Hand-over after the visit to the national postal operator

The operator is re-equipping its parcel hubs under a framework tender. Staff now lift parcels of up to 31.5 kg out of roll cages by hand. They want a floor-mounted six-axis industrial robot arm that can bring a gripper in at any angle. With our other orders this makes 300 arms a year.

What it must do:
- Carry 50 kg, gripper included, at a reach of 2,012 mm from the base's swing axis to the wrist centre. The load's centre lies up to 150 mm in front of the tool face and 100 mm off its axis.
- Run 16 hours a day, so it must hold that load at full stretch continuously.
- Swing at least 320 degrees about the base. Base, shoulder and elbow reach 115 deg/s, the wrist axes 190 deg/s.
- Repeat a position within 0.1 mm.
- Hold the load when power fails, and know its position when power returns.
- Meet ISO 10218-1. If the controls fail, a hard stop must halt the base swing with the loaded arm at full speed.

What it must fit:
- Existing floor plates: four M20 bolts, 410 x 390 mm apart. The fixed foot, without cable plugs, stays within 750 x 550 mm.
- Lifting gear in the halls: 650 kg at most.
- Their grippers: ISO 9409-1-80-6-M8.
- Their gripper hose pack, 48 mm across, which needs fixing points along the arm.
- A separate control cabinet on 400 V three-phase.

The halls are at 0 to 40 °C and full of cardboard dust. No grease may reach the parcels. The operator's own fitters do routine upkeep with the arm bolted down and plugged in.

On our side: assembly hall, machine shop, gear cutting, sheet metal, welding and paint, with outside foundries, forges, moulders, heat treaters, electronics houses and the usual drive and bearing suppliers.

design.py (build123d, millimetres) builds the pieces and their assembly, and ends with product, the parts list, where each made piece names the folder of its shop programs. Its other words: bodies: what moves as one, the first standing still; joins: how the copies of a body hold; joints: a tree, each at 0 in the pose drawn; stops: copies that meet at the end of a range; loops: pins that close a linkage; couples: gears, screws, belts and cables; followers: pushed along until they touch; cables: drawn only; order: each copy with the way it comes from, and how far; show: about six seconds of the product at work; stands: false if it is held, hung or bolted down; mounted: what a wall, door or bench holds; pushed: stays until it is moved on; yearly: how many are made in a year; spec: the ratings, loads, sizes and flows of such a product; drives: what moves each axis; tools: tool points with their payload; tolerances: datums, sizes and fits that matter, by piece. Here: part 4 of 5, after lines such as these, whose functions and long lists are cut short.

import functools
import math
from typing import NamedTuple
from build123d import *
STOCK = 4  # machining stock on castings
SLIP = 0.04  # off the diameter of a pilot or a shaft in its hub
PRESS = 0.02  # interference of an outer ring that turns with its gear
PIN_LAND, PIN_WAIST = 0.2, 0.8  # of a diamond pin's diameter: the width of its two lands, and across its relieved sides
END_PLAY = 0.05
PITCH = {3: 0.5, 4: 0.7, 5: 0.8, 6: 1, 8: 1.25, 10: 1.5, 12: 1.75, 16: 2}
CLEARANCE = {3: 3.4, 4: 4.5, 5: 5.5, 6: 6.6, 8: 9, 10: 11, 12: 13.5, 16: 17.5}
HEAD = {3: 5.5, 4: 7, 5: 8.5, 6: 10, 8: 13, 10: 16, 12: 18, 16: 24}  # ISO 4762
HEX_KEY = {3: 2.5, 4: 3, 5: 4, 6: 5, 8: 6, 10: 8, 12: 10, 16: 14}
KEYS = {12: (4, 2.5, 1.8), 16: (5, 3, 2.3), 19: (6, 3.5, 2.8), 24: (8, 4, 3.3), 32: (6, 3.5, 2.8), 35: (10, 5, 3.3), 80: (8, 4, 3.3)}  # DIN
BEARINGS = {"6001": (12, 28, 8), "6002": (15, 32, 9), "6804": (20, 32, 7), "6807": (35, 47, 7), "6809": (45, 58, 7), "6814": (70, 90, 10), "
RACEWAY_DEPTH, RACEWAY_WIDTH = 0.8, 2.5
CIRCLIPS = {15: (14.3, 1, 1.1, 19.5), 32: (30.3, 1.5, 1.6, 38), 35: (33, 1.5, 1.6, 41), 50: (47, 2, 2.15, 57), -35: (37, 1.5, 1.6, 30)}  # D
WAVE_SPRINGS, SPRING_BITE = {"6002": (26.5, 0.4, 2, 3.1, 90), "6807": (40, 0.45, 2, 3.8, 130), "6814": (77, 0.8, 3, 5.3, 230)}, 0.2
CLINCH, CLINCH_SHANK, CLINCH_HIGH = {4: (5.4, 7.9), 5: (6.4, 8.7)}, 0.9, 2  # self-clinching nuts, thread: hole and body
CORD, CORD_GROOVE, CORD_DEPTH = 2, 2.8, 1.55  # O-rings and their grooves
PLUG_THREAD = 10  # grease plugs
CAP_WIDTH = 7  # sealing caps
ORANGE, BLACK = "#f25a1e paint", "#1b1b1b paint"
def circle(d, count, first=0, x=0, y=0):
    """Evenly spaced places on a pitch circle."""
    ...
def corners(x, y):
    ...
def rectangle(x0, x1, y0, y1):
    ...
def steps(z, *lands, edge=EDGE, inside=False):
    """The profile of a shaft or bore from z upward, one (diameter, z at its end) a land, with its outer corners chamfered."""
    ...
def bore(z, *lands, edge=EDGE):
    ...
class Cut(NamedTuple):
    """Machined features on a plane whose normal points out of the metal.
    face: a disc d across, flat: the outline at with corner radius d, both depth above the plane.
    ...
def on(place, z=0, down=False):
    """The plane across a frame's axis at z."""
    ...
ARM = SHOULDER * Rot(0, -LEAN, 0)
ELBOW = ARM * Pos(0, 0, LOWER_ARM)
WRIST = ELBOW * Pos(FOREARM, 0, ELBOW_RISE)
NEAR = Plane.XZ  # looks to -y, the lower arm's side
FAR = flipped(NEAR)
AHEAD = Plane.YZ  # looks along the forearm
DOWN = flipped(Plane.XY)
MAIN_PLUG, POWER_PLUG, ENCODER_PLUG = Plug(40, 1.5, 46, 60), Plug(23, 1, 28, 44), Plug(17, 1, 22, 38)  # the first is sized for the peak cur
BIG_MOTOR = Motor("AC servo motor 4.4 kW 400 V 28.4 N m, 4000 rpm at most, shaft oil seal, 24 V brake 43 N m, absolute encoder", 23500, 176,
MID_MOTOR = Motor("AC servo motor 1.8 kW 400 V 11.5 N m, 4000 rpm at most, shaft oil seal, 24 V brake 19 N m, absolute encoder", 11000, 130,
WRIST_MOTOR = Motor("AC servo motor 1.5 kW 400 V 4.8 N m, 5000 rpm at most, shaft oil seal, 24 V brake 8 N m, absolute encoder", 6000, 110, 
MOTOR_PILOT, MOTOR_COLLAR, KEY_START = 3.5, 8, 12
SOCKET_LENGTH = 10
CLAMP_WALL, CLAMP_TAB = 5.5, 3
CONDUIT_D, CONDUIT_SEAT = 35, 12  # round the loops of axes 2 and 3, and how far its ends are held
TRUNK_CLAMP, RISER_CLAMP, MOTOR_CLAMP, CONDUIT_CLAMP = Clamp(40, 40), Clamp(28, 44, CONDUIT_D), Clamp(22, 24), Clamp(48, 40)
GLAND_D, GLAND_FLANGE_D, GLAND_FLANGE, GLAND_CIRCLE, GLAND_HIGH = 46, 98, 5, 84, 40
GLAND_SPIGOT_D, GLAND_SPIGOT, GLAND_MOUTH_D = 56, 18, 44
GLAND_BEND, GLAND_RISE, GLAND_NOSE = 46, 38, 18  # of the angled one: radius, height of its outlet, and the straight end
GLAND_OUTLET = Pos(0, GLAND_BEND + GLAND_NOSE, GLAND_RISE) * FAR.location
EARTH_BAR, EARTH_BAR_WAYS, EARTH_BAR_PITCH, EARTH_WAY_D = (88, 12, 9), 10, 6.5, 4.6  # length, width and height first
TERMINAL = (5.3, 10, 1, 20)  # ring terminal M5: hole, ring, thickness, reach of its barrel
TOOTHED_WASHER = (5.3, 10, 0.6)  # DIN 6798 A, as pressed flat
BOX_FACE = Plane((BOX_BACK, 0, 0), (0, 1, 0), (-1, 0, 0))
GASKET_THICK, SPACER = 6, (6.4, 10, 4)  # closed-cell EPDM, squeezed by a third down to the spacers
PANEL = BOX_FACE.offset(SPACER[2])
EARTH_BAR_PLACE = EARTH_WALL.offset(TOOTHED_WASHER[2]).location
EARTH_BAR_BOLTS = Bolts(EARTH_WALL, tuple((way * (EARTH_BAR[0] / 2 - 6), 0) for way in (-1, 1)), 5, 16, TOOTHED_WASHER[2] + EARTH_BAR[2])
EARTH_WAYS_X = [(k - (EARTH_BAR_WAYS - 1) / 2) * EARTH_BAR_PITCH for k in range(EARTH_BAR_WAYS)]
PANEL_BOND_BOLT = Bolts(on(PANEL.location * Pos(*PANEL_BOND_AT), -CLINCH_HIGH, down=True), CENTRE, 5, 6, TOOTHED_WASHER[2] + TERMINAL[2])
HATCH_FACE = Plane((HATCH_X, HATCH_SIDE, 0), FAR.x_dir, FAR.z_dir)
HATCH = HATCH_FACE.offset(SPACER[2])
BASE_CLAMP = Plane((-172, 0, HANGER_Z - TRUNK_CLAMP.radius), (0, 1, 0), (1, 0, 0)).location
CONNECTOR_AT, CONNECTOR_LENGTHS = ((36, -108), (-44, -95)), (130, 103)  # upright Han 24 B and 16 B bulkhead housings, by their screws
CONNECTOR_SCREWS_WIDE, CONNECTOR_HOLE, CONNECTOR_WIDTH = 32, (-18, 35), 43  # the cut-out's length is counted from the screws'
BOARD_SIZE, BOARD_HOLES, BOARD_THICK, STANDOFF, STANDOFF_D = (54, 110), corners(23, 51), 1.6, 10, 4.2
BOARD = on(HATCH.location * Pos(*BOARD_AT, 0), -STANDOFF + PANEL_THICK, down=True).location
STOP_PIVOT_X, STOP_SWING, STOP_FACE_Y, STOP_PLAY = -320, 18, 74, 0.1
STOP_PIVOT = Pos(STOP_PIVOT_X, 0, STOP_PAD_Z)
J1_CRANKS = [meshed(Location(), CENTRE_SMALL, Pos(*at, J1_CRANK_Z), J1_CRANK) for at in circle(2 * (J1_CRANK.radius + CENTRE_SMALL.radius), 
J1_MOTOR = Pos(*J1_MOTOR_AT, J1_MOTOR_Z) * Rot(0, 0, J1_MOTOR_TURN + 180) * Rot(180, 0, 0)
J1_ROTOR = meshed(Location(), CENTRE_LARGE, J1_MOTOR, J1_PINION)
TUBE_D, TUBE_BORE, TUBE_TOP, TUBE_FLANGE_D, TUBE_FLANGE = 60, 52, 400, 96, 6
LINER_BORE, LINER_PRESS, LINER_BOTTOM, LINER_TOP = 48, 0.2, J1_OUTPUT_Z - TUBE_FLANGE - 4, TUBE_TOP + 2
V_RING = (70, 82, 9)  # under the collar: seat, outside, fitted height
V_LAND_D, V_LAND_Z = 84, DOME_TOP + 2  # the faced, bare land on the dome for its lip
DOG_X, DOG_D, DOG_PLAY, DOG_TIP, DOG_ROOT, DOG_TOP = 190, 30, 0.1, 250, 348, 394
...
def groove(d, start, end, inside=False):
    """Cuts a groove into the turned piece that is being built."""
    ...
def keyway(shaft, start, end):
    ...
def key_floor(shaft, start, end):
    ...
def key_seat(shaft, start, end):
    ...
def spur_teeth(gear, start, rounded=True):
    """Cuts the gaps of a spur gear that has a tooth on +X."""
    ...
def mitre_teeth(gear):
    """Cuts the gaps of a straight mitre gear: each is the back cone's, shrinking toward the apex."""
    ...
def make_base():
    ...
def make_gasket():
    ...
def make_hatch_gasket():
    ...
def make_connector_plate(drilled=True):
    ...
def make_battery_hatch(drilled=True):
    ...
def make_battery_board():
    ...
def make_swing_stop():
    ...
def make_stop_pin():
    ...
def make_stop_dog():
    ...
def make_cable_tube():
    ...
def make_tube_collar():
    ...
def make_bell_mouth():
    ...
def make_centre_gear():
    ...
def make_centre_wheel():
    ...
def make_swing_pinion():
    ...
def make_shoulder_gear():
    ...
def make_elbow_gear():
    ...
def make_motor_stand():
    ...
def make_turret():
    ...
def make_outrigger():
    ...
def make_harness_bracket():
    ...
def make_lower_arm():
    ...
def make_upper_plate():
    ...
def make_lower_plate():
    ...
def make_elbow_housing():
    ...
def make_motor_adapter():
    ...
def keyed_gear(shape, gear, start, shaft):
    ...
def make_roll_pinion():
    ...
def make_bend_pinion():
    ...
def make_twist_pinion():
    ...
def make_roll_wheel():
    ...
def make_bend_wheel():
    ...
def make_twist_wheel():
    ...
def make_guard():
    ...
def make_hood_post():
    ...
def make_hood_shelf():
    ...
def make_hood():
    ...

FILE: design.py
# ---------------------------------------------------------------- forearm

def forearm_skin():
    """The forearm, parted in the middle plane."""
    r, half = ARM_TUBE_D / 2, FIN_WIDTH / 2
    with BuildPart() as fin:
        for x, high in ((FIN_START - 8, ROOT_D / 2 - 4), (FIN_START, FIN_HIGH), (ROOT_END, FIN_HIGH), (FIN_END, r - 1)):
            flank = ((half + 1, r - 14), (half - 1, high - 5), (half - 5, high - 1))
            add(outline((*flank, (0, high), *((-y, z) for y, z in flank[::-1])), AHEAD.offset(x)))
        loft(ruled=True)
    with BuildPart() as wedge:
        for x, high in ((WEDGE_START, r - 1), (WEDGE_TOP, HEAD_NEAR - 1.5), (-HEAD_D / 2 + 4, HEAD_NEAR - 1.5)):
            flank = ((8 - r, WEDGE_WIDTH / 2 + 1), (-high, WEDGE_WIDTH / 2 - 1))
            add(outline((*flank, *((y, -z) for y, z in flank[::-1])), AHEAD.offset(x)))
        loft(ruled=True)
    with BuildPart() as skin:
        sleeve([(ROOT_D - 3, ROOT_START), (ROOT_D, ROOT_START + 2), (ROOT_D, ROOT_END - 4), (ROOT_D - 8, ROOT_END), (ARM_TUBE_D + 12, ROOT_END + 2), (ARM_TUBE_D, ROOT_END + 10), (ARM_TUBE_D, 0)], plane=AHEAD)
        for way in (1, -1):
            for side in (1, -1):
                prism(outline(((WAIST_START - 14, way * (r + 2)), (WAIST_END, way * WAIST_HALF), (10, way * WAIST_HALF), (10, way * 70), (WAIST_START - 14, way * 70)), NEAR), NEAR, 60 * side, -1.1, Mode.SUBTRACT)
        for angle in (0, 90, 180, 270):
            add(Rot(angle, 0, 0) * fin.part)
        for x in STUDS:
            sleeve([(STUD_D + 6, r - 12), (STUD_D - 16, STUD_TOP - 2), (STUD_D - 22, STUD_TOP)], plane=Plane((x, 0, 0)))
        sleeve([(HEAD_D - 3, -HEAD_FAR), (HEAD_D, 0), (HEAD_D - 3, HEAD_NEAR + STOCK)], plane=NEAR)
        sleeve([(53, HEAD_FAR - 2), (52, STUB_END + STOCK)], plane=FAR)
        split(bisect_by=AHEAD.offset(HEAD_FRONT + STOCK), keep=Keep.BOTTOM)
        blend_inside(skin, lambda e: e.length > 45 or e.center().X > WAIST_END)
        add(wedge.part)
    return skin.part


def forearm_room():
    """The core: from a print behind the root, through the tube, to prints in front of and beside the head."""
    neck = 2 * (WAIST_HALF - 10)
    with BuildPart() as room:
        sleeve([(40, ROOT_START - 40), (40, ROOT_START + 24), (ARM_TUBE_BORE, ROOT_START + 44), (ARM_TUBE_BORE, WAIST_START - 30), (neck, WAIST_END - 10), (neck - 2, -TUBE_HUB_END), (BEVEL_SEAL[1] - 8, -BEVEL_SEAL_END - 8), (BEVEL_SEAL[1] - 8, -TUBE_BEARING + 4), (HEAD_OPENING - 8, -TUBE_BEARING + 12), (HEAD_OPENING - 8, HEAD_FRONT + 45)], plane=AHEAD)
        sleeve([(HEAD_ROOM_D - 10, -34), (HEAD_ROOM_D - 8, 0), (HEAD_ROOM_D - 12, HEAD_NEAR + 35)], plane=NEAR)
    return room.part


def make_forearm():
    skin, room = forearm_skin(), forearm_room()
    with BuildPart() as part:
        add(skin)
        add(room, mode=Mode.SUBTRACT)
        machine(STUD_TAPS, *FOREARM_CUTS.values(), *FOREARM_GAUGES)
        turn(rectangle(STUB_D, 70, SEAL_RING_START, STUB_END + 1), FAR, mode=Mode.SUBTRACT)
    return part.part


def make_seal_ring():
    with BuildPart() as part:
        sleeve(*SEAL_RING)
    return part.part


def make_drive_tube():
    with BuildPart() as part:
        sleeve(*DRIVE_TUBE)
        for clip in TUBE_CLIPS:
            groove(*clip)
        for key in TUBE_KEYS:
            key_seat(*key)
    return part.part


def make_drive_shaft():
    with BuildPart() as part:
        sleeve(DRIVE_SHAFT)
        groove(*SHAFT_CLIP)
        for key in SHAFT_KEYS:
            key_seat(*key)
        machine(SHAFT_BOLT.tapped(J4))
    return part.part


def make_tube_bevel():
    with BuildPart() as part:
        sleeve(*TUBE_BEVEL_SHAPE)
        groove(*TUBE_RUN_OUT, inside=True)
        keyway(TUBE_SEAT_D, -TUBE_HUB_END, TUBE_RUN_OUT[1])
        mitre_teeth(LARGE_MITRE)
    return part.part


def make_bend_bevel():
    with BuildPart() as part:
        sleeve(BEND_BEVEL_SHAPE)
        key_seat(*BEND_KEY)
        machine(BEND_BEVEL_BOLT.tapped(BEND_BEVEL))
        mitre_teeth(LARGE_MITRE)
    return part.part


def make_small_bevel():
    with BuildPart() as part:
        sleeve(*SMALL_BEVEL_SHAPE)
        keyway(12, -SMALL_HUB_END, -SMALL_FRONT)
        mitre_teeth(SMALL_MITRE)
    return part.part


def make_stem_bevel():
    with BuildPart() as part:
        sleeve(STEM_BEVEL_SHAPE)
        key_seat(*STEM_KEY)
        machine(REAR_STEM_BOLT.tapped(REAR_STEM))
        mitre_teeth(SMALL_MITRE)
    return part.part


# ---------------------------------------------------------------- wrist

def wrist_skin():
    """The wrist body, parted at the back of its ring."""
    r, front, parting = SNOUT_D / 2, J6_FACE + STOCK, NEAR.offset(RING_BACK)
    plan = ((SNOUT_BACK - 2, -SNOUT_BACK_HALF), (SNOUT_CHAMFER_END - 2, -r - 5), (front + 1, -r - 5), (front + 1, r + 5), (SNOUT_CHAMFER_END - 2, r + 5), (SNOUT_BACK - 2, SNOUT_BACK_HALF))
    with BuildPart() as snout:
        prism(hull([(0, 0, r + 1.5), (-RING_BACK - 30, 0, r + 3.5)], AHEAD.offset(SNOUT_BACK - 10)), AHEAD, 120)
        block(SNOUT_BACK - 10, front + 10, -47, 47, 0, CASE_FACE + STOCK, plane=FAR, taper=1.1)
        prism(outline(plan, parting, 6), NEAR, -RING_BACK - CASE_FACE - STOCK, 1.1, Mode.INTERSECT)
    with BuildPart() as skin:
        sleeve([(RING_D, RING_BACK), (RING_D - 1, RING_FACE + STOCK)], [(J5_CASE[0][0] - 30, RING_BACK), (J5_CASE[0][0] - 26, RING_FACE + STOCK)], NEAR)
        prism(outline([*((x, -z) for x, z in RING_WEB), *RING_WEB[::-1]], parting, 6), NEAR, RING_FACE + STOCK - RING_BACK, 1.1)
        add(snout.part)
    return skin.part


def wrist_room():
    """The core round the last bevel gears."""
    with BuildPart() as room:
        block(*SNOUT_ROOM, 25, plane=AHEAD)
        sleeve(steps(FRONT_APEX, (58, J6_CASE[0][1] + 3), (J6_CASE[0][0] - 10, J6_FACE + 40), edge=0), plane=AHEAD)
    return room.part


def make_wrist_body():
    skin, room = wrist_skin(), wrist_room()
    with BuildPart() as part:
        add(skin)
        add(room, mode=Mode.SUBTRACT)
        machine(WRIST_JIG, *WRIST_CUTS.values(), *WRIST_GAUGES)
        turn(rectangle(SNOUT_D, 2 * SNOUT_D, BAND_START, J6_FACE + 10), AHEAD, mode=Mode.SUBTRACT)
    return part.part


def cover_casting():
    with BuildPart() as casting:
        turn([(RING_D, RING_FACE - STOCK), *COVER[1:], *COVER_ROOM[::-1]])
        blend(casting, lambda e: e.geom_type == GeomType.CIRCLE and e.center().Z > RING_FACE, 3)
    return casting.part


def make_side_cover():
    casting = cover_casting()
    with BuildPart() as part:
        add(casting)
        machine(COVER_FACE, COVER_BOLTS.tapped(J5))
    return part.part


def make_gear_case():
    with BuildPart() as part:
        prism(hull(CASE_OUTLINE, FAR.offset(CASE_FACE)), FAR, CASE_TOP - CASE_FACE)
        prism(discs(CASE_BOSS_D - SLIP, FAR.offset(CASE_BOSS_END), ((FRONT_APEX, 0),)), FAR, CASE_FACE - CASE_BOSS_END)
        prism(hull(GEAR_ROOM, FAR.offset(CASE_FLOOR)), FAR, CASE_TOP - CASE_FLOOR, mode=Mode.SUBTRACT)
        machine(*CASE_CUTS.values(), *CASE_GREASE)
    return part.part


def make_gear_lid():
    with BuildPart() as part:
        prism(hull(CASE_OUTLINE), Plane.XY, LID_THICK)
        machine(LID_BOLTS.clear(J5_FAR * Pos(0, 0, CASE_TOP)))
    return part.part


def make_cross_gear():
    return keyed_gear(CROSS_GEAR_SHAPE, CROSS_GEAR, -CROSS_END, 12)


def make_idler():
    with BuildPart() as part:
        sleeve(*IDLER_SHAPE)
        spur_teeth(CROSS_GEAR, -CROSS_END)
    return part.part


def make_idler_pin():
    with BuildPart() as part:
        sleeve(*IDLER_PIN)
    return part.part


def make_tool_flange():
    with BuildPart() as part:
        sleeve(*TOOL_FLANGE)
        machine(*FLANGE_BOLTS.holes(J6), TOOL_TAPS, TOOL_DOWEL, FLANGE_PIN_HOLE, FLANGE_GAUGE)
    return part.part


# ---------------------------------------------------------------- bought parts

def make_stator(motor):
    """Flange, ribbed frame with a notch for each screw, and the end cap with its two sockets."""
    half, notch = motor.size / 2, motor.bolt_circle / 2 / math.sqrt(2) - HEAD[motor.bolt] / 2 - 1.5
    with BuildPart() as part:
        block(-half, half, -half, half, 0, -motor.body, 0.07 * motor.size)
        with BuildSketch(DOWN.offset(motor.flange)) as channels:
            with Locations(*corners(notch + half / 2, notch + half / 2)):
                RectangleRounded(half, half, HEAD[motor.bolt] / 2)
            with PolarLocations(half, 4):
                with GridLocations(0, notch / 2, 1, 4):
                    Rectangle(4, notch / 6)
        prism(channels.sketch, DOWN, motor.body, mode=Mode.SUBTRACT)
        sleeve(steps(-motor.length, (motor.cap, -motor.body + 4), edge=4))
        block(-motor.socket_spacing - 2, motor.socket_spacing + 2, 0, motor.pad, -motor.body, motor.socket_z - motor.plug.body / 2 - 3, 3)
        sleeve(steps(-1, (motor.pilot - SLIP, MOTOR_PILOT)))
        for side, plug in motor.sockets:
            prism(discs(plug.thread, on(motor.socket(side))), on(motor.socket(side)), SOCKET_LENGTH)
        sleeve(steps(-motor.length + 4, (motor.encoder[0], motor.encoder[2]), (motor.shaft + RUNNING, motor.brake[1]), (motor.brake[0], motor.brake[2]), (motor.shaft + RUNNING, motor.drum[1] - END_PLAY),
                     (motor.drum[0] + 1, motor.drum[2] + END_PLAY), (motor.shaft + 5 + RUNNING, MOTOR_PILOT), edge=0), mode=Mode.SUBTRACT)
        machine(Cut("hole", Plane.XY, CLEARANCE[motor.bolt], motor.flange, circle(motor.bolt_circle, 4, 45)), seal_groove(0, motor.o_ring))
    return part.part


def make_rotor(motor):
    with BuildPart() as part:
        sleeve(steps(motor.encoder[1] + 6, (motor.shaft, motor.drum[1]), (motor.drum[0], motor.drum[2]), (motor.shaft + 5, MOTOR_COLLAR), (motor.shaft - SLIP, motor.shaft_length)))
        key_seat(*motor.key)
        machine(motor.end_tap)
    return part.part


def make_brake(motor):
    d, start, end = motor.brake
    with BuildPart() as part:
        sleeve(steps(start, (d, end)), bore(start, (motor.shaft + RUNNING, end)))
    return part.part


def make_encoder(motor):
    d, start, end = motor.encoder
    with BuildPart() as part:
        sleeve(steps(start, (d, end)), [(0, start), (0, start + 5), (motor.shaft + RUNNING, start + 5), (motor.shaft + RUNNING, end)])
    return part.part


def make_plug(plug):
    """A round plug on its socket, with the cable leaving along +y."""
    d = plug.body
    with BuildPart() as part:
        sleeve(steps(0, (d, plug.rise + d / 2), edge=2))
        sleeve(steps(0, (d - 4, plug.reach - 12), (d - 2, plug.reach), edge=1), plane=FAR.shift_origin((0, 0, plug.rise)))
        machine(Cut("hole", DOWN, plug.thread, SOCKET_LENGTH + 2))
    return part.part


def make_unit_part(turned):
    with BuildPart() as part:
        sleeve(turned.outside, turned.inside)
        machine(*turned.cuts)
    return part.part


def make_j5_input():
    with BuildPart() as part:
        sleeve(J5_INPUT_PART.outside, J5_INPUT_PART.inside)
        keyway(BEND_KEY[0], *J5_INPUT[1:])
    return part.part


def make_j6_input():
    with BuildPart() as part:
        sleeve(J6_INPUT_PART.outside)
        key_seat(*FLANGE_KEY)
        machine(*J6_INPUT_PART.cuts)
    return part.part


def make_crank(crank):
    with BuildPart() as part:
        sleeve(steps(crank.start, (crank.journal, 0), (crank.gear.tip, crank.gear.face), *[(crank.journal, crank.end)] * (crank.end > crank.gear.face), edge=0))
        spur_teeth(crank.gear, 0)
    return part.part


def make_ring(hole, outside, width, edge=0):
    """A washer or another plain ring."""
    with BuildPart() as part:
        sleeve(steps(0, (outside, width), edge=edge), [(hole, 0), (hole, width)])
    return part.part


def make_diamond_pin(d, shank):
    """A round shank, and a wider head whose two lands lie on its y axis."""
    land, waist = PIN_LAND * d / 2, PIN_WAIST * d / 2
    with BuildPart() as part:
        sleeve([*steps(0, (shank + PRESS, d), edge=d / 10)[:2], (shank + PRESS, d), (d - SLIP, d), *steps(d, (d - SLIP, 2 * d), edge=d / 10)[2:]])
        with BuildSketch(Plane.XY.offset(d)) as relief:
            Circle(d)
            Polygon((waist, 0), (land, d / 2), (-land, d / 2), (-waist, 0), (-land, -d / 2), (land, -d / 2), align=None, mode=Mode.SUBTRACT)
        prism(relief.sketch, Plane.XY, d, mode=Mode.SUBTRACT)
    return part.part


def race(number, gap=0, play=0):
    """The profile between a bearing's rings."""
    hole, outside, width = BEARINGS[number]
    d = round(hole + 0.317 * (outside - hole), 1) + gap
    return ringed(d, 0, width, d - 2 * RACEWAY_DEPTH, (width - RACEWAY_WIDTH) / 2, (width + RACEWAY_WIDTH) / 2, play)


def make_inner_ring(number):
    hole, _, width = BEARINGS[number]
    with BuildPart() as part:
        sleeve(race(number, play=END_PLAY), [(hole, 0), (hole, width)])
    return part.part


def make_outer_ring(number):
    with BuildPart() as part:
        sleeve(steps(0, BEARINGS[number][1:], edge=0.3), race(number, gap=RUNNING))
    return part.part


def make_circlip(d):
    seat, thick, _, rim = CIRCLIPS[d]
    with BuildPart() as part:
        sleeve(steps(0, (max(seat, rim), thick), edge=0), steps(0, (min(seat, rim), thick), edge=0))
        block(-seat, 0, -seat / 12, seat / 12, 0, thick, mode=Mode.SUBTRACT)
    return part.part


def make_lip_seal(shaft, outside, width):
    with BuildPart() as part:
        turn([(outside, 0), (outside, width), (outside - 3, width), (outside - 3, 2), (shaft + 4, 2), (shaft + 4, width - 1), (shaft + 1, width - 1), (shaft - 0.3, width - 2), (shaft + 1, 0)])
    return part.part


def make_v_ring():
    """Its lip lies on z = 0; its bore is 3% under its seat."""
    seat, outside, high = V_RING
    with BuildPart() as part:
        turn([(seat - 2, 3), (outside - 2, 0), (outside, 0), (outside, 0.8), (seat + 4, 4), (outside - 1, 4), (outside - 3, high), (seat - 2, high)])
    return part.part


def make_wave_spring(number):
    """An open ring of three waves, on the bearing's face at z = 0."""
    hole, thick, high, _, _ = WAVE_SPRINGS[number]
    with BuildPart() as part:
        for angle in range(30, 376, 15):
            z = (high + SPRING_BITE - thick) * (1 - math.cos(math.radians(3 * angle))) / 2 - SPRING_BITE
            add(outline(rectangle(hole / 2, BEARINGS[number][1] / 2 - 0.3, z, z + thick), Plane(Rot(0, 0, angle) * NEAR.location)))
        loft()
    return part.part


def make_sealing_cap(d, width):
    """A steel cup in rubber, with the press allowance of DIN 3760."""
    with BuildPart() as part:
        sleeve(steps(0, (d + 0.3, width)), [(d - 5, 0), (d - 5, width - 2), (0, width - 2), (0, width)])
    return part.part


def make_o_ring(d):
    with BuildPart() as part:
        Torus((d + CORD) / 2, CORD / 2)
    return part.part


def key_size(shaft, start, end):
    width, in_shaft, in_hub = KEYS[shaft]
    return width, round(in_shaft + in_hub - 0.3), round(end - start)


def make_key(width, height, length):
    with BuildPart() as part:
        with BuildSketch():
            SlotOverall(length, width)
        extrude(amount=height)
    return part.part


def socket(key, top, depth):
    """The hexagon for a key in the head that is being built."""
    with BuildSketch(Plane.XY.offset(top)) as hexagon:
        RegularPolygon(key / 2, 6, major_radius=False)
    prism(hexagon.sketch, DOWN, depth, mode=Mode.SUBTRACT)


def make_set_screw(d, length):
    with BuildPart() as part:
        sleeve([(d - 1.2, -length), (d, 0.6 - length), (d, 0)])
        socket(d / 2, 0, 0.6 * d)
    return part.part


@functools.cache
def make_screw(head, d, length):
    if head == "ISO4026":
        return make_set_screw(d, length)
    across, high = BUTTON_HEAD[d] if head == "ISO7380" else (HEAD[d], d)
    crown = [(across, 0.15 * high), (0.9 * across, 0.4 * high), (0.41 * across, high)] if head == "ISO7380" else [(across, 0.9 * high), (0.88 * across, high)]
    with BuildPart() as part:
        sleeve([(d - 1, -length), (d, 0.5 - length), (d, 0), (across, 0), *crown])
        socket(d / 2 if head == "ISO7380" else HEX_KEY[d], high, 0.55 * high)
    return part.part


def make_grease_plug():
    with BuildPart() as part:
        sleeve(steps(-PLUG_LENGTH, (PLUG_THREAD, 0), PLUG_COLLAR, edge=0.3))
        socket(5, PLUG_COLLAR[1], 5)
    return part.part


def make_connector(length):
    opening = (length + CONNECTOR_HOLE[0]) / 2
    with BuildPart() as part:
        for (more, width, high), way in ((CONNECTOR_FLANGE, 1), (CONNECTOR_BODY, 1), (CONNECTOR_INSERT, -1)):
            block(-(length + more) / 2, (length + more) / 2, -width / 2, width / 2, 0, way * high, 3)
        block(-opening, opening, -CONNECTOR_HOLE[1] / 2, CONNECTOR_HOLE[1] / 2, 20, CONNECTOR_BODY[2], 3, mode=Mode.SUBTRACT)
        machine(Cut("hole", DOWN, CLEARANCE[4], CONNECTOR_FLANGE[2], corners(length / 2, CONNECTOR_SCREWS_WIDE / 2)))
    return part.part


def make_clinch_nut(d=4):
    hole, body = CLINCH[d]
    with BuildPart() as part:
        sleeve(steps(-CLINCH_SHANK, (hole, 0), (body, CLINCH_HIGH), edge=0), [(d, -CLINCH_SHANK), (d, CLINCH_HIGH)])
    return part.part


def make_ring_terminal():
    hole, ring, thick, reach = TERMINAL
    with BuildPart() as part:
        prism(discs(ring), Plane.XY, thick)
        block(0, reach, -2, 2, 0, thick)
        prism(discs(5, AHEAD.offset(reach / 2), ((0, 2.6),)), AHEAD, reach / 2)
        machine(Cut("hole", DOWN, hole, thick))
    return part.part


def make_earth_bar():
    """Each way is a cross hole under a clamping screw of its own."""
    length, width, high = EARTH_BAR
    with BuildPart() as part:
        block(-length / 2, length / 2, -width / 2, width / 2, 0, high)
        prism(discs(EARTH_WAY_D, Plane.XY.offset(high), [(x, 0) for x in EARTH_WAYS_X]), Plane.XY, 3)
        block(-length / 2, length / 2, -0.4, 0.4, high + 1.5, high + 3, mode=Mode.SUBTRACT)
        machine(EARTH_BAR_BOLTS.clear(EARTH_BAR_PLACE), Cut("hole", NEAR.offset(width / 2), EARTH_WAY_D, width, tuple((x, high / 2) for x in EARTH_WAYS_X)))
    return part.part


def make_clamp(clamp):
    end = clamp.length / 2
    with BuildPart() as part:
        sleeve(steps(-end, (2 * clamp.radius - 0.4, end)), bore(-end, (clamp.bore, end)))
        if clamp.conduit:
            machine(*(Cut("seat", side.offset(end), clamp.conduit, CONDUIT_SEAT) for side in (Plane.XY, DOWN)))
        block(-clamp.tab - 8, 0, clamp.radius - CLAMP_TAB, clamp.radius, -12, 12)
        machine(clamp.bolt(Location(), 0).clear())
    return part.part


def make_gland(angled=False):
    """Its flange lies on z = 0; the angled one leads the conduit away along +y."""
    start, outlet = GLAND_RISE - GLAND_BEND, Plane(GLAND_OUTLET) if angled else Plane.XY.offset(GLAND_HIGH)
    with BuildPart() as part:
        sleeve(steps(-GLAND_SPIGOT, (GLAND_SPIGOT_D, 0), (GLAND_FLANGE_D, GLAND_FLANGE)))
        for d, mode in ((GLAND_D, Mode.ADD), (RISER_CLAMP.bore, Mode.SUBTRACT)):
            if angled:
                revolve(discs(d, Plane.XY.offset(start)), Axis((0, GLAND_BEND, start), (-1, 0, 0)), 90, mode=mode)
            prism(discs(d, outlet), outlet, -GLAND_NOSE if angled else start - GLAND_HIGH, mode=mode)
        sleeve([(GLAND_MOUTH_D, -GLAND_SPIGOT), (RISER_CLAMP.bore + 5, 4 - GLAND_SPIGOT), (RISER_CLAMP.bore, start)], mode=Mode.SUBTRACT)
        machine(Cut("seat", outlet, CONDUIT_D, CONDUIT_SEAT), GLAND_BOLTS[0].clear(GLANDS[0]))
    return part.part


def make_tie_mount():
    length, width, high = TIE_MOUNT
    with BuildPart() as part:
        block(-length / 2, length / 2, -width / 2, width / 2, 0, high, 2, 8)
        block(-5, 5, -width, width, UPPER_TIE_BOLT.grip, high, mode=Mode.SUBTRACT)
        block(-length, length, -5, 5, 5, 8, mode=Mode.SUBTRACT)
        machine(Cut("hole", DOWN, CLEARANCE[4], UPPER_TIE_BOLT.grip))
    return part.part


# ---------------------------------------------------------------- placing the standard parts

def screws(name):
    return [place * make_screw(bolts.head, bolts.d, bolts.length) for bolts in SCREWS[name] for place in bolts.places()]


def o_rings(name):
    ring = make_o_ring(O_RINGS[name][0][1].d)
    return [frame * place * ring for frame, cut in O_RINGS[name] for place in cut.places(-CORD_DEPTH / 2)]


def keys(name):
    key = make_key(*key_size(*PARALLEL_KEYS[name][0][1]))
    return [frame * key_floor(*seat).location * key for frame, seat in PARALLEL_KEYS[name]]

def dowels(name):
    pins = DOWELS[name][0][0]
    return placed(DOWEL_PLACES[name], make_diamond_pin(pins.d, pins.shank))


def spring(name):
    number, place = SPRINGS[name]
    return place * make_wave_spring(number)


def placed(places, piece):
    return [place * piece for place in places]


if __name__ == "__main__":
    small_bevel = make_small_bevel()
    assembly = Compound(children=[
        Location() * make_base(),  # Base-1
        BOX_FACE.location * make_gasket(),  # Gasket-1
        *placed(SPACERS, make_ring(*SPACER)),  # Spacer
        PANEL.location * make_connector_plate(),  # Connector plate-1
        *placed(CLINCH_NUTS["Connector nut"], make_clinch_nut()),  # Connector nut
        *screws("Plate screw"),  # Plate screw
        CONNECTORS[0] * make_connector(CONNECTOR_LENGTHS[0]),  # Power connector-1
        CONNECTORS[1] * make_connector(CONNECTOR_LENGTHS[1]),  # Signal connector-1
        *screws("Connector screw"),  # Connector screw
        HATCH_FACE.location * make_hatch_gasket(),  # Hatch gasket-1
        HATCH.location * make_battery_hatch(),  # Battery hatch-1
        *placed([BOARD * Pos(x, y, -STANDOFF) for x, y in BOARD_HOLES], make_ring(3, STANDOFF_D, STANDOFF)),  # Standoff
        BOARD * make_battery_board(),  # Battery board-1
        *screws("Board screw"),  # Board screw
        *screws("Earth screw"),  # Earth screw
        EARTH_POINTS[1] * Pos(0, 0, -CLINCH_HIGH) * make_clinch_nut(PANEL_BOND_BOLT.d),  # Earth nut-1
        *placed(EARTH_POINTS, make_ring(*TOOTHED_WASHER)),  # Toothed washer
        *placed(EARTH_TERMINALS, make_ring_terminal()),  # Earth terminal
        EARTH_BAR_PLACE * make_earth_bar(),  # Earth bar-1
        *screws("Earth bar screw"),  # Earth bar screw
        *screws("Bonding screw"),  # Bonding screw
        *screws("Plate bonding screw"),  # Plate bonding screw
        BASE_CLAMP * make_clamp(TRUNK_CLAMP),  # Trunk cable clamp-1
        STOP_PIVOT * Pos(0, 0, STOP_PLAY) * make_swing_stop(),  # Swing stop-1
        STOP_PIVOT * make_stop_pin(),  # Stop pin-1
        *screws("Stop screw"),  # Stop screw
        Pos(DOG_X, 0) * make_stop_dog(),  # Stop dog-1
        *screws("Dog screw"),  # Dog screw
        *dowels("Dowel"),  # Dowel
        *dowels("Small dowel"),  # Small dowel
        *dowels("Wrist dowel"),  # Wrist dowel
        *placed(GREASE_PLUGS, make_grease_plug()),  # Grease plug

        Location() * make_unit_part(J1_CARRIER_PART),  # J1 reducer carrier-1
        Location() * make_unit_part(J1_CASE_PART),  # J1 reducer case-1
        *placed(J1_CRANKS, make_crank(J1_CRANKSHAFT)),  # J1 reducer crank
        *screws("J1 carrier screw"),  # J1 carrier screw
        *screws("J1 case screw"),  # J1 case screw
        *o_rings("J1 O-ring"),  # J1 O-ring
        Location() * make_cable_tube(),  # Cable tube-1
        *screws("Tube screw"),  # Tube screw
        Pos(0, 0, LINER_BOTTOM) * make_ring(LINER_BORE, TUBE_BORE + LINER_PRESS, LINER_TOP - LINER_BOTTOM),  # Tube liner-1
        Location() * make_tube_collar(),  # Tube collar-1
        Location() * make_bell_mouth(),  # Bell mouth-1
        Pos(0, 0, V_LAND_Z) * make_v_ring(),  # V-ring-1
        *o_rings("Tube O-ring"),  # Tube O-ring
        Pos(0, 0, J1_SEAL_Z + J1_SEAL[2]) * DOWN.location * make_lip_seal(*J1_SEAL),  # Tube seal-1
        Location() * make_centre_gear(),  # Centre gear-1
        Location() * make_centre_wheel(),  # Centre wheel-1
        *keys("Centre key"),  # Centre key
        spring("Centre spring"),  # Centre spring-1
        *placed(CENTRE_BEARINGS, make_inner_ring("6814")),  # Centre bearing inner
        *placed(CENTRE_BEARINGS, make_outer_ring("6814")),  # Centre bearing outer
        Location() * make_turret(),  # Turret-1
        J1_MOTOR * make_motor_stand(),  # Motor stand-1
        *o_rings("Stand O-ring"),  # Stand O-ring
        J1_ROTOR * make_swing_pinion(),  # Swing pinion-1
        J1_ROTOR * Pos(0, 0, J1_PINION_BEARING) * make_inner_ring("6910"),  # Pinion bearing inner-1
        J1_ROTOR * Pos(0, 0, J1_PINION_BEARING) * make_outer_ring("6910"),  # Pinion bearing outer-1
        J1_ROTOR * Pos(0, 0, J1_PINION_BEARING - CIRCLIPS[50][1]) * make_circlip(50),  # Pinion circlip-1
        *screws("J1 pinion screw"),  # J1 pinion screw
        *screws("J1 motor screw"),  # J1 motor screw
        Location() * make_outrigger(),  # Outrigger-1
        Location() * make_harness_bracket(),  # Harness bracket-1
        *screws("Bracket screw"),  # Bracket screw
        *placed([TURRET_CLAMP, ELBOW_CLAMP], make_clamp(RISER_CLAMP)),  # Riser cable clamp
        *placed(MOTOR_CLAMPS, make_clamp(MOTOR_CLAMP)),  # Motor cable clamp
        OUTRIGGER_CLAMP * make_clamp(CONDUIT_CLAMP),  # Conduit clamp-1
        *screws("Bracket clamp screw"),  # Bracket clamp screw
        *screws("Clamp screw"),  # Clamp screw

        *placed(MAIN_STATORS, make_stator(BIG_MOTOR)),  # Main motor stator
        *placed(MAIN_ROTORS, make_rotor(BIG_MOTOR)),  # Main motor rotor
        *placed(MAIN_STATORS, make_brake(BIG_MOTOR)),  # Main motor brake
        *placed(MAIN_STATORS, make_encoder(BIG_MOTOR)),  # Main motor encoder
        *keys("Main motor key"),  # Main motor key
        *o_rings("Main motor O-ring"),  # Main motor O-ring
        J3_MOTOR * make_stator(MID_MOTOR),  # Elbow motor stator-1
        J3 * make_rotor(MID_MOTOR),  # Elbow motor rotor-1
        J3_MOTOR * make_brake(MID_MOTOR),  # Elbow motor brake-1
        J3_MOTOR * make_encoder(MID_MOTOR),  # Elbow motor encoder-1
        *keys("Elbow motor key"),  # Elbow motor key
        *o_rings("Elbow motor O-ring"),  # Elbow motor O-ring
        *placed(WRIST_STATORS, make_stator(WRIST_MOTOR)),  # Wrist motor stator
        *placed(WRIST_ROTORS, make_rotor(WRIST_MOTOR)),  # Wrist motor rotor
        *placed(WRIST_STATORS, make_brake(WRIST_MOTOR)),  # Wrist motor brake
        *placed(WRIST_STATORS, make_encoder(WRIST_MOTOR)),  # Wrist motor encoder
        *keys("Wrist motor key"),  # Wrist motor key
        *o_rings("Wrist motor O-ring"),  # Wrist motor O-ring
        *placed(POWER_PLUGS[:2], make_plug(MAIN_PLUG)),  # Main power plug
        *placed(POWER_PLUGS[2:], make_plug(POWER_PLUG)),  # Power plug
        *placed(ENCODER_PLUGS, make_plug(ENCODER_PLUG)),  # Encoder plug

        J2 * make_unit_part(J2_CASE_PART),  # J2 reducer case-1
        J2_ARM * make_unit_part(J2_CARRIER_PART),  # J2 reducer carrier-1
        *placed(J2_CRANKS, make_crank(J2_CRANKSHAFT)),  # J2 reducer crank
        *screws("J2 case screw"),  # J2 case screw
        *o_rings("J2 case O-ring"),  # J2 case O-ring
        *o_rings("J2 arm O-ring"),  # J2 arm O-ring
        *o_rings("J2 crank O-ring"),  # J2 crank O-ring
        J2_ROTOR * make_shoulder_gear(),  # Shoulder gear-1
        *screws("J2 pinion screw"),  # J2 pinion screw
        *screws("J2 motor screw"),  # J2 motor screw
        ARM * make_lower_arm(),  # Lower arm-1
        *screws("J2 arm screw"),  # J2 arm screw
        *screws("J3 arm screw"),  # J3 arm screw
        ARM * make_upper_plate(),  # Upper plate-1
        ARM * make_lower_plate(),  # Lower plate-1
        *screws("Arm plate screw"),  # Arm plate screw
        *placed([bolt.plane.location * Pos(*bolt.at[0]) for bolt in SCREWS["Tie screw"]], make_tie_mount()),  # Tie mount
        *screws("Tie screw"),  # Tie screw
        *placed(CLINCH_NUTS["Tie nut"], make_clinch_nut()),  # Tie nut
        GLANDS[0] * make_gland(angled=True),  # Angled gland-1
        GLANDS[1] * make_gland(),  # Straight gland-1
        *screws("Gland screw"),  # Gland screw

        J3 * make_unit_part(J3_CASE_PART),  # J3 reducer case-1
        J3 * make_unit_part(J3_CARRIER_PART),  # J3 reducer carrier-1
        *placed(J3_CRANKS, make_crank(J3_CRANKSHAFT)),  # J3 reducer crank
        *screws("J3 case screw"),  # J3 case screw
        *o_rings("J3 case O-ring"),  # J3 case O-ring
        *o_rings("J3 arm O-ring"),  # J3 arm O-ring
        *o_rings("J3 crank O-ring"),  # J3 crank O-ring
        J3 * make_elbow_gear(),  # Elbow gear-1
        *screws("J3 pinion screw"),  # J3 pinion screw
        *screws("J3 motor screw"),  # J3 motor screw
        ELBOW * make_elbow_housing(),  # Elbow housing-1
        ELBOW * make_guard(),  # Guard-1
        ELBOW * make_hood_post(),  # Hood post-1
        ELBOW * make_hood_shelf(),  # Hood shelf-1
        ELBOW * make_hood(),  # Hood-1
        *screws("Guard screw"),  # Guard screw
        *screws("Post screw"),  # Post screw
        *screws("Shelf screw"),  # Shelf screw
        *screws("Near hood screw"),  # Near hood screw
        *screws("Far hood screw"),  # Far hood screw
        *placed(CLINCH_NUTS["Hood nut"], make_clinch_nut()),  # Hood nut

        J6_MOTOR * make_motor_adapter(),  # Motor adapter-1
        *o_rings("Adapter O-ring"),  # Adapter O-ring
        J4_ROTOR * make_roll_pinion(),  # Roll pinion-1
        J5_ROTOR * make_bend_pinion(),  # Bend pinion-1
        J6_ROTOR * make_twist_pinion(),  # Twist pinion-1
        *placed(LARGE_WASHERS, make_ring(*LARGE_WASHER)),  # Large washer
        *screws("J4 pinion screw"),  # J4 pinion screw
        *screws("J5 pinion screw"),  # J5 pinion screw
        *screws("J6 pinion screw"),  # J6 pinion screw
        *screws("Wrist motor screw"),  # Wrist motor screw
        *screws("J6 motor screw"),  # J6 motor screw
        J4 * make_roll_wheel(),  # Roll wheel-1
        *screws("Roll wheel screw"),  # Roll wheel screw
        J4 * make_bend_wheel(),  # Bend wheel-1
        J4 * make_twist_wheel(),  # Twist wheel-1
        J4 * make_unit_part(J4_CASE_PART),  # J4 reducer case-1
        J4 * make_unit_part(J4_OUTPUT_PART),  # J4 reducer output-1
        J4 * make_unit_part(J4_INPUT_PART),  # J4 reducer input-1
        *screws("J4 case screw"),  # J4 case screw
        *screws("Forearm screw"),  # Forearm screw
        *o_rings("J4 O-ring"),  # J4 O-ring
        *o_rings("Forearm O-ring"),  # Forearm O-ring

        WRIST * make_forearm(),  # Forearm-1
        WRIST * FOREARM_END.offset(-FOREARM_SEAL[2]).location * make_lip_seal(*FOREARM_SEAL),  # Forearm seal-1
        J4 * make_drive_tube(),  # Drive tube-1
        *keys("Tube key"),  # Tube key
        J4 * Pos(0, 0, BEND_HUB[0] - END_PLAY - CIRCLIPS[32][1]) * make_circlip(32),  # Tube circlip-1
        J4 * Pos(0, 0, ROLL_X - CIRCLIPS[35][1]) * make_circlip(35),  # Tube bearing circlip-1
        J4 * Pos(0, 0, ROLL_X) * make_inner_ring("6807"),  # Tube rear bearing inner-1
        J4 * Pos(0, 0, ROLL_X) * make_outer_ring("6807"),  # Tube rear bearing outer-1
        spring("Tube spring"),  # Tube spring-1
        J6 * Pos(0, 0, -TUBE_BEARING - BEARINGS["6909"][2]) * make_inner_ring("6909"),  # Tube front bearing inner-1
        J6 * Pos(0, 0, -TUBE_BEARING - BEARINGS["6909"][2]) * make_outer_ring("6909"),  # Tube front bearing outer-1
        TUBE_BEVEL * make_tube_bevel(),  # Tube bevel-1
        J6 * Pos(0, 0, -BEVEL_SEAL_END) * make_lip_seal(*BEVEL_SEAL),  # Bevel seal-1
        J6 * Pos(0, 0, -SHAFT_SEAL_END) * make_lip_seal(*SHAFT_SEAL),  # Shaft seal-1
        J4 * make_drive_shaft(),  # Drive shaft-1
        *keys("Shaft key"),  # Shaft key
        J4 * Pos(0, 0, SHAFT_BEARING_X - CIRCLIPS[15][1]) * make_circlip(15),  # Shaft circlip-1
        J4 * Pos(0, 0, SHAFT_BEARING_X) * make_inner_ring("6002"),  # Shaft rear bearing inner-1
        J4 * Pos(0, 0, SHAFT_BEARING_X) * make_outer_ring("6002"),  # Shaft rear bearing outer-1
        spring("Shaft spring"),  # Shaft spring-1
        J6 * Pos(0, 0, -INNER_BEARING - BEARINGS["6804"][2]) * make_inner_ring("6804"),  # Shaft front bearing inner-1
        J6 * Pos(0, 0, -INNER_BEARING - BEARINGS["6804"][2]) * make_outer_ring("6804"),  # Shaft front bearing outer-1
        on(J4, MOTOR_WALL_X + CAP_WIDTH, down=True).location * make_sealing_cap(BEARINGS["6002"][1], CAP_WIDTH),  # Shaft cap-1
        J6 * Pos(0, 0, HEAD_FRONT - CAP_WIDTH) * make_sealing_cap(HEAD_OPENING, CAP_WIDTH),  # Head cap-1

        J6 * small_bevel,  # Small bevel-1
        FLANGE_BEVEL * small_bevel,  # Small bevel-2
        *placed(STEMS, make_stem_bevel()),  # Stem bevel
        *placed([stem * Pos(0, 0, -STEM_BEARING) for stem in STEMS], make_ring(*STEM_SHIM)),  # Stem shim
        *placed(STEMS, make_cross_gear()),  # Cross gear
        *placed(STEM_BEARINGS, make_inner_ring("3202")),  # Stem bearing inner
        *placed(STEM_BEARINGS, make_outer_ring("3202")),  # Stem bearing outer
        *placed([place * Pos(0, 0, -CIRCLIPS[-35][1]) for place in STEM_BEARINGS], make_circlip(-35)),  # Stem circlip
        *keys("Bevel key"),  # Bevel key
        *placed(SMALL_WASHERS, make_ring(*SMALL_WASHER)),  # Small washer
        *screws("Bevel screw"),  # Bevel screw
        BEND_BEVEL * make_bend_bevel(),  # Bend bevel-1
        BEND_BEVEL * Pos(0, 0, -J5_INPUT[1]) * make_ring(*BEND_SHIM),  # Bend shim-1
        *keys("Bend key"),  # Bend key
        *screws("Bend bevel screw"),  # Bend bevel screw
        J5 * make_unit_part(J5_CASE_PART),  # J5 reducer case-1
        J5 * make_unit_part(J5_CARRIER_PART),  # J5 reducer carrier-1
        on(BEND_BEVEL, down=True).location * make_j5_input(),  # J5 reducer input-1
        *screws("J5 case screw"),  # J5 case screw
        *screws("J5 carrier screw"),  # J5 carrier screw
        *placed(J5_CARRIER_HOLES.places(), make_ring(*SEAL_WASHER)),  # Sealing washer
        *o_rings("J5 O-ring"),  # J5 O-ring
        *o_rings("Head O-ring"),  # Head O-ring
        WRIST * make_wrist_body(),  # Wrist body-1
        J5 * make_side_cover(),  # Side cover-1
        *screws("Cover screw"),  # Cover screw
        WRIST * make_gear_case(),  # Gear case-1
        *o_rings("Gear case O-ring"),  # Gear case O-ring
        J5_FAR * make_seal_ring(),  # Seal ring-1
        J5_FAR * Pos(0, 0, CASE_FACE) * make_lip_seal(*STUB_SEAL),  # Stub seal-1
        J5_FAR * Pos(0, 0, SUPPORT_Y) * make_inner_ring("6809"),  # Support bearing inner-1
        J5_FAR * Pos(0, 0, SUPPORT_Y) * make_outer_ring("6809"),  # Support bearing outer-1
        *screws("Gear case screw"),  # Gear case screw
        IDLER * make_idler(),  # Idler-1
        IDLER * make_idler_pin(),  # Idler pin-1
        IDLER * Pos(0, 0, -IDLER_BEARING - BEARINGS["6001"][2]) * make_inner_ring("6001"),  # Idler bearing inner-1
        IDLER * Pos(0, 0, -IDLER_BEARING - BEARINGS["6001"][2]) * make_outer_ring("6001"),  # Idler bearing outer-1
        *screws("Idler screw"),  # Idler screw
        J5_FAR * Pos(0, 0, CASE_TOP) * make_gear_lid(),  # Gear lid-1
        *screws("Lid screw"),  # Lid screw
        J6 * make_unit_part(J6_CASE_PART),  # J6 reducer case-1
        J6 * make_unit_part(J6_OUTPUT_PART),  # J6 reducer output-1
        FLANGE_BEVEL * make_j6_input(),  # J6 reducer input-1
        *screws("J6 case screw"),  # J6 case screw
        *o_rings("J6 O-ring"),  # J6 O-ring
        J6 * make_tool_flange(),  # Tool flange-1
        *screws("Flange screw"),  # Flange screw
    ])


# ---------------------------------------------------------------- the product

def made(name, material, finish):
    return {name: {"folder": name.lower().replace(" ", "_"), "material": material, "finish": finish}}


def bought(what, grams=None, finish="steel", material="steel", taps=(), **more):
    threads = [{"male": False, "d": cut.d, "pitch": PITCH[cut.d], "from": tuple(top.position), "to": tuple(low.position)} for cut in taps if cut.kind == "tap" for top, low in zip(cut.places(), cut.places(-cut.depth))]
    return {"bought": what, "finish": finish, "material": material, **({"grams": grams} if grams else {}), **({"threads": threads} if threads else {}), **more}


def thread(male, d, pitch, place, length):
    return {"male": male, "d": d, "pitch": pitch, "from": tuple(place.position), "to": tuple((place * Pos(0, 0, length)).position)}


def motor_parts(name, motor):
    sockets = [thread(True, plug.thread, plug.pitch, motor.socket(side), SOCKET_LENGTH) for side, plug in motor.sockets]
    return {f"{name} motor stator": bought(motor.name, round(0.7 * motor.grams), BLACK, threads=sockets), f"{name} motor rotor": bought(motor.name, round(0.19 * motor.grams), taps=[motor.end_tap]),
            f"{name} motor brake": bought(motor.name, round(0.09 * motor.grams), "blackened steel"), f"{name} motor encoder": bought(motor.name, round(0.02 * motor.grams), "dark green plastic", "PC")}


def bearing_rings(name, number, suffix=""):
    what = f"BEARING {number}" if number in ("6001", "6002") else f"ball bearing {number}{suffix}, " + " x ".join(map(str, BEARINGS[number]))
    return {f"{name} bearing {ring}": bought(what) for ring in ("inner", "outer")}


GEARS = ("Centre gear", "Centre wheel", "Swing pinion", "Shoulder gear", "Elbow gear", "Roll pinion", "Bend pinion", "Twist pinion", "Roll wheel", "Bend wheel", "Twist wheel",
         "Tube bevel", "Bend bevel", "Small bevel", "Stem bevel", "Cross gear", "Idler")
MADE = ((("Base", "Turret", "Lower arm"), "ductile iron", ORANGE),
        (("Elbow housing", "Forearm", "Wrist body", "Side cover", "Motor stand"), "aluminium A356", ORANGE),
        (("Motor adapter", "Gear case"), "aluminium 6061-T6", ORANGE),
        (("Connector plate", "Battery hatch", "Hood shelf", "Gear lid"), "structural steel S355", ORANGE), (("Upper plate", "Lower plate", "Guard", "Hood"), "structural steel S355", BLACK),
        (("Harness bracket", "Tube collar"), "mild steel S235", ORANGE), (("Outrigger", "Hood post"), "mild steel S235", BLACK),
        (GEARS, "case-hardening steel 16MnCr5", "steel"),
        (("Cable tube", "Drive tube", "Drive shaft", "Idler pin", "Seal ring"), "steel C45", "steel"),
        (("Swing stop", "Stop pin"), "steel C45", ORANGE), (("Stop dog",), "alloy steel 42CrMo4", ORANGE), (("Tool flange",), "steel C45", "blackened steel"),
        (("Bell mouth",), "acetal (POM)", ORANGE.replace("paint", "plastic")), (("Gasket", "Hatch gasket"), "foam", "black rubber"), (("Battery board",), "FR4", "green"))
REDUCER_PARTS = {"J1 reducer case": J1_CASE_PART, "J1 reducer carrier": J1_CARRIER_PART, "J2 reducer case": J2_CASE_PART, "J2 reducer carrier": J2_CARRIER_PART,
                 "J3 reducer case": J3_CASE_PART, "J3 reducer carrier": J3_CARRIER_PART, "J4 reducer case": J4_CASE_PART, "J4 reducer output": J4_OUTPUT_PART, "J4 reducer input": J4_INPUT_PART,
                 "J5 reducer case": J5_CASE_PART, "J5 reducer carrier": J5_CARRIER_PART, "J5 reducer input": J5_INPUT_PART,
                 "J6 reducer case": J6_CASE_PART, "J6 reducer output": J6_OUTPUT_PART, "J6 reducer input": J6_INPUT_PART}
RUBBER = dict(finish="black rubber", material="rubber FKM")
PAINTED_SCREWS = ("Stop screw", "J2 arm screw", "J3 arm screw", "J4 case screw", "J6 case screw", "Guard screw", "Post screw", "Near hood screw", "Far hood screw")
PIECES = {
    **{name: entry for names, material, finish in MADE for piece in names for name, entry in made(piece, material, finish).items()},
    **motor_parts("Main", BIG_MOTOR), **motor_parts("Elbow", MID_MOTOR), **motor_parts("Wrist", WRIST_MOTOR),
    **{name: bought(part.bought, part.grams, part.finish, taps=part.cuts) for name, part in REDUCER_PARTS.items()},
    **{f"J{k + 1} reducer crank": bought(unit, crank.grams) for k, (unit, crank) in enumerate(((J1_UNIT, J1_CRANKSHAFT), (J2_UNIT, J2_CRANKSHAFT), (J3_UNIT, J3_CRANKSHAFT)))},
    **bearing_rings("Centre", "6814"), **bearing_rings("Pinion", "6910"), **bearing_rings("Tube rear", "6807"), **bearing_rings("Tube front", "6909", " C3"), **bearing_rings("Shaft rear", "6002"),
    **bearing_rings("Shaft front", "6804"), **bearing_rings("Stem", "3202"), **bearing_rings("Support", "6809", " C3"), **bearing_rings("Idler", "6001"),
    **{name: {"bought": f"{bolts.head} M{bolts.d}x{bolts.length}", "finish": ORANGE if name in PAINTED_SCREWS else "blackened steel"} for name, (bolts, *_) in SCREWS.items()},
    **{name: {"bought": f"ORING {rings[0][1].d}x{CORD}"} for name, rings in O_RINGS.items()},

    **{name: bought("parallel key DIN 6885 A " + " x ".join(map(str, key_size(*seats[0][1])))) for name, seats in PARALLEL_KEYS.items()},
    **{f"{name} circlip": bought(f"circlip DIN {471 + (d < 0)} {abs(d)} x {CIRCLIPS[d][1]}", finish="blackened steel", material="spring steel", flexible=True)
       for name, d in (("Pinion", 50), ("Tube", 32), ("Tube bearing", 35), ("Shaft", 15), ("Stem", -35))},
    **{name: bought("shaft seal DIN 3760 " + " x ".join(map(str, size)), **RUBBER)
       for name, size in (("Tube seal", J1_SEAL), ("Forearm seal", FOREARM_SEAL), ("Stub seal", STUB_SEAL), ("Bevel seal", BEVEL_SEAL), ("Shaft seal", SHAFT_SEAL))},
    "Sealing washer": bought("bonded sealing washer, steel with an FKM lip, " + " x ".join(map(str, SEAL_WASHER))),
    **{name: bought(f"rubber-covered sealing cap {d} x {CAP_WIDTH}", **RUBBER) for name, d in (("Shaft cap", BEARINGS["6002"][1]), ("Head cap", HEAD_OPENING))},
    **{name: bought("shaft end washer " + " x ".join(map(str, size))) for name, size in (("Large washer", LARGE_WASHER), ("Small washer", SMALL_WASHER))},
    **{name: bought("wave spring for a ball bearing, {} x {} x {}, free height {}, {} N at {}".format(BEARINGS[number][1], *(WAVE_SPRINGS[number][k] for k in (0, 1, 3, 4, 2))), material="spring steel", flexible=True)
       for name, (number, _) in SPRINGS.items()},
    **{name: bought(f"shim ring DIN 988 {hole:.0f} x {outside} x {thick}") for name, (hole, outside, thick) in (("Stem shim", STEM_SHIM), ("Bend shim", BEND_SHIM))},
    "V-ring": bought(f"V-ring VA {V_RING[0]}", **RUBBER), "Tube liner": bought(f"liner tube {TUBE_BORE + LINER_PRESS} x {LINER_BORE}, {LINER_TOP - LINER_BOTTOM} long", finish="white plastic", material="HDPE"),
    **{name: bought(f"M{plug.thread} angled {what}, keyed", grams, finish, "zinc", threads=[thread(False, plug.thread, plug.pitch, Location(), SOCKET_LENGTH + 2)]) for name, plug, what, grams, finish in (
        ("Main power plug", MAIN_PLUG, "power plug, 8 poles, 630 V 70 A", 380, BLACK), ("Power plug", POWER_PLUG, "power plug, 8 poles, 630 V 30 A", 120, BLACK), ("Encoder plug", ENCODER_PLUG, "signal plug, 9 poles", 60, "grey paint"))},
    "Power connector": bought("Han-Modular 24 B bulkhead connector, 6 poles 70 A, 3 poles 40 A, 20 poles 16 A and earth, 500 V", 450, ORANGE, "aluminium"),
    "Signal connector": bought("Han 72 DD bulkhead connector, size 16 B, 250 V 10 A", 310, ORANGE, "aluminium"),
    "Grease plug": bought(f"screw plug M{PLUG_THREAD} with sealing collar", 7, ORANGE, threads=[thread(True, PLUG_THREAD, PITCH[PLUG_THREAD], Location(), -PLUG_LENGTH)]),
    **{name: bought(f"rubber-lined cable clamp {clamp.bore}" + f", with seats for conduit {clamp.conduit}" * bool(clamp.conduit), grams, "black plastic", "PA6")
       for name, clamp, grams in (("Trunk cable clamp", TRUNK_CLAMP, 40), ("Riser cable clamp", RISER_CLAMP, 45), ("Motor cable clamp", MOTOR_CLAMP, 15), ("Conduit clamp", CONDUIT_CLAMP, 45))},
    **{f"{kind} gland": bought(f"flanged gland for conduit {CONDUIT_D}, {kind.lower()}, split, with a strain relief for a bundle of {RISER_CLAMP.bore}", grams, "black plastic", "PA6") for kind, grams in (("Angled", 160), ("Straight", 110))},
    "Earth bar": bought(f"earth bar, {EARTH_BAR_WAYS} ways for 1 to 10 mm2", 70, "brass", "brass"),
    "Earth terminal": bought("ring terminal M5, 2.5 to 6 mm2", 2, "tin", "copper"), "Toothed washer": bought("toothed lock washer DIN 6798 A 5.3", material="spring steel"), "Earth nut": {"bought": f"CLINCH M{PANEL_BOND_BOLT.d}"},
    "Spacer": bought("spacer sleeve " + " x ".join(map(str, SPACER))),
    **{name: {"bought": "CLINCH M4"} for name in CLINCH_NUTS}, "Tie mount": bought("screw-on cable tie mount", 5, "black plastic", "PA6"),
    "Standoff": {"bought": f"STANDOFF M3x{STANDOFF}"}, **{name: bought(f"diamond locating pin {pins.d} x {2 * pins.d}, hardened, shank {pins.shank} p6") for name, ((pins, _), *_) in DOWELS.items()}}
COUNT = {**{name: sum(len(bolts.at) for bolts in sets) for name, sets in SCREWS.items()}, **{f"J{k} reducer crank": 3 for k in (1, 2, 3)}, **{name: len(places) for name, places in CLINCH_NUTS.items()},
         "Standoff": len(BOARD_HOLES), "Spacer": len(SPACERS), "Tie mount": len(SCREWS["Tie screw"]), "Sealing washer": len(J5_CARRIER_BOLTS.at),
         "J2 crank O-ring": len(J2_CRANKS), "J3 crank O-ring": len(J3_CRANKS), "Earth terminal": len(EARTH_TERMINALS), "Toothed washer": len(EARTH_POINTS)}


def every(*names):
    """Copies: a name without a number stands for all of that piece."""
    return [copy for name in names for copy in ([f"{name}-{k + 1}" for k in range(COUNT.get(name, 1))] if name in PIECES else [name])]


def numbered(name, *numbers):
    return [f"{name}-{k}" for k in numbers]


# axis: the motor's pieces, which copy of them it is, its pinion, and its frame
AXES = {1: ("Main", 1, "Swing pinion", J1_ROTOR), 2: ("Main", 2, "Shoulder gear", J2_ROTOR), 3: ("Elbow", 1, "Elbow gear", J3),
        4: ("Wrist", 1, "Roll pinion", J4_ROTOR), 5: ("Wrist", 2, "Bend pinion", J5_ROTOR), 6: ("Wrist", 3, "Twist pinion", J6_ROTOR)}


def of_motor(axis, *parts):
    return [f"{AXES[axis][0]} motor {part}-{AXES[axis][1]}" for part in parts]


def plugs(axis):
    return [f"Main power plug-{axis}" if axis < 3 else f"Power plug-{axis - 2}", f"Encoder plug-{axis}"]


def standing(axis):
    return [*of_motor(axis, "stator", "brake", "encoder", "O-ring"), *plugs(axis)]


def spinning(axis):
    return [*of_motor(axis, "rotor", "key"), *every(AXES[axis][2], f"J{axis} pinion screw"), *[f"Large washer-{axis - 3}"] * (axis > 3)]


BODIES = {
    "base": every("Base", "J1 reducer carrier"),
    "swing stop": every("Swing stop"),
    "turret": every("Turret", "J1 reducer case", "J1 case screw", "J1 O-ring", "Centre bearing outer-2", "Tube seal", "Motor stand", "Stand O-ring", "Pinion bearing outer", "J1 motor screw", "Outrigger", "Harness bracket", "Bracket screw",
                    "Centre spring", "Stop dog", "Dog screw", "Dowel-4", "Dowel-5", "Riser cable clamp-1", "Motor cable clamp-1", "Motor cable clamp-2", "Conduit clamp", "Bracket clamp screw", "Clamp screw-3",
                    "J2 reducer case", "J2 case screw", "J2 case O-ring", "J2 motor screw", *numbered("Grease plug", 1, 2, 3, 4), *standing(1), *standing(2)),
    "lower arm": every("Lower arm", "J2 reducer carrier", "J2 arm screw", "J2 arm O-ring", "J3 reducer carrier", "J3 arm screw", "J3 arm O-ring", "Dowel-2", "Dowel-3", "Grease plug-5", "Grease plug-6",
                       "Upper plate", "Lower plate", "Arm plate screw", "Tie mount", "Tie screw", "Tie nut", "J2 crank O-ring", "J3 crank O-ring",
                       "Angled gland", "Straight gland", "Gland screw", "Bonding screw", "Earth terminal-1", "Toothed washer-1"),
    "elbow": every("Elbow housing", "J3 reducer case", "J3 case screw", "J3 case O-ring", "J3 motor screw", "Guard", "Hood post", "Hood shelf", "Hood", "Guard screw", "Post screw", "Shelf screw", "Near hood screw", "Far hood screw",
                   "Hood nut", "Riser cable clamp-2", "Clamp screw-2", "Motor adapter", "Adapter O-ring", "Wrist motor screw", "J6 motor screw", "J4 reducer case", "J4 case screw", "J4 O-ring", "Shaft rear bearing outer", "Shaft cap",
                   "Shaft spring", *numbered("Small dowel", 1, 2), *numbered("Grease plug", 7, 8, 9, 10), *(copy for axis in (3, 4, 5, 6) for copy in standing(axis))),
    "forearm": every("Forearm", "J4 reducer output", "Forearm screw", "Forearm O-ring", "Forearm seal", "Tube front bearing outer", "Head cap", "Stem bearing outer-1", "Stem circlip-1", "Support bearing inner",
                     "Bevel seal", "Seal ring", "J5 reducer carrier", "J5 carrier screw", "Sealing washer", "Head O-ring", *numbered("Small dowel", 3, 4), "Grease plug-16"),
    "wrist": every("Wrist body", "J5 reducer case", "J5 case screw", "J5 O-ring", "Side cover", "Cover screw", "Gear case", "Gear case O-ring", "Gear case screw", "Support bearing outer", "Stem bearing outer-2", "Stem circlip-2",
                   "Stub seal", "Idler pin", "Idler bearing inner", "Idler screw", "Small washer-5", "Gear lid", "Lid screw", "J6 reducer case", "J6 case screw", "J6 O-ring",
                   "Small dowel-5", "Wrist dowel-1", *numbered("Grease plug", 11, 12, 13, 14, 15)),
    "flange": every("Tool flange", "J6 reducer output", "Flange screw", "Wrist dowel-2"),
    **{f"J{axis} crank {k}": [f"J{axis} reducer crank-{k}"] for axis in (1, 2, 3) for k in (1, 2, 3)},
    **{f"J{axis} rotor": spinning(axis) + every("Pinion bearing inner", "Pinion circlip") * (axis == 1) for axis in AXES},
    "centre gear": every("Centre gear", "Centre wheel", "Centre key", *numbered("Centre bearing inner", 1, 2)),
    "roll wheel": every("Roll wheel", "J4 reducer input", "Roll wheel screw", "Tube rear bearing outer", "Tube spring"),
    "bend wheel": every("Bend wheel"),
    "drive tube": every("Drive tube", "Tube bevel", "Tube key-1", "Tube key-2", "Tube circlip", "Tube bearing circlip", "Tube rear bearing inner", "Tube front bearing inner", "Shaft front bearing outer", "Shaft seal"),
    "bend bevel": every("Bend bevel", "Bend shim", "J5 reducer input", "Bend key", "Bend bevel screw", "Large washer-4"),
    "twist wheel": every("Twist wheel"),
    "drive shaft": every("Drive shaft", "Small bevel-1", "Shaft key", "Bevel key-1", "Small washer-1", "Bevel screw-1", "Shaft circlip", "Shaft rear bearing inner", "Shaft front bearing inner"),
    "rear stem": ["Stem bevel-1", "Stem shim-1", "Stem bearing inner-1", "Bevel key-2", "Small washer-2", "Bevel screw-2"],
    "cross gear": ["Cross gear-1"],
    "idler": every("Idler", "Idler bearing outer"),
    "front stem": ["Stem bevel-2", "Stem shim-2", "Cross gear-2", "Stem bearing inner-2", "Bevel key-3", "Small washer-3", "Bevel screw-3"],
    "flange bevel": every("J6 reducer input", "Small bevel-2", "Bevel key-4", "Small washer-4", "Bevel screw-4")}

PRESSED = (*((copy, sheet) for name, sheet in (("Standoff", "Battery hatch"), ("Connector nut", "Connector plate"), ("Earth nut", "Connector plate"), ("Hood nut", "Hood")) for copy in every(name)),
           *((f"{name}-{k + 1}", piece) for name, sets in DOWELS.items() for k, piece in enumerate(piece for pins, piece in sets for _ in pins.at)),
           ("Tie nut-1", "Upper plate"), ("Tie nut-2", "Lower plate"), ("Tube liner", "Cable tube"), ("Tube collar", "Cable tube"), ("V-ring", "Tube collar"), ("Bell mouth", "Tube collar"),
           ("Tube seal", "Turret"), ("Forearm seal", "Forearm"), ("Head cap", "Forearm"), ("Shaft cap", "Elbow housing"), ("Centre wheel", "Centre gear"), ("Tube bevel", "Drive tube"),
           ("Bevel seal", "Forearm"), ("Shaft seal", "Tube bevel"), ("Stub seal", "Gear case"), ("Seal ring", "Forearm"),
           # One ring of each bearing is tight, and the other slides. Wave springs draw drive tube and drive shaft back, the way their bevel gears push, against the front bearings' shoulders
           ("Centre bearing inner-1", "Centre gear"), ("Centre bearing inner-2", "Centre gear"), ("Pinion bearing inner", "Swing pinion"), ("Tube front bearing inner", "Tube bevel"), ("Tube rear bearing inner", "Drive tube"),
           ("Shaft front bearing inner", "Small bevel-1"), ("Shaft rear bearing inner", "Drive shaft"), ("Stem bearing inner-1", "Stem bevel-1"), ("Stem bearing inner-2", "Stem bevel-2"),
           ("Support bearing inner", "Forearm"), ("Idler bearing outer", "Idler"))


def way(place, sense=1):
    return [round(c, 6) for c in Plane(place).z_dir * sense]


def hinge(name, carrier, place, z=0, moves=None, limits=None, sense=1):
    return {"name": name, "type": "hinge", "on": carrier, "moves": moves or name, "at": tuple((place * Pos(0, 0, z)).position), "axis": way(place, sense), **({"range": limits} if limits else {})}


def wrist_axis(name, *words):
    return {**hinge(name, *words), "after": {f"J{axis}": 0 for axis in AXES if f"J{axis}" != name}}
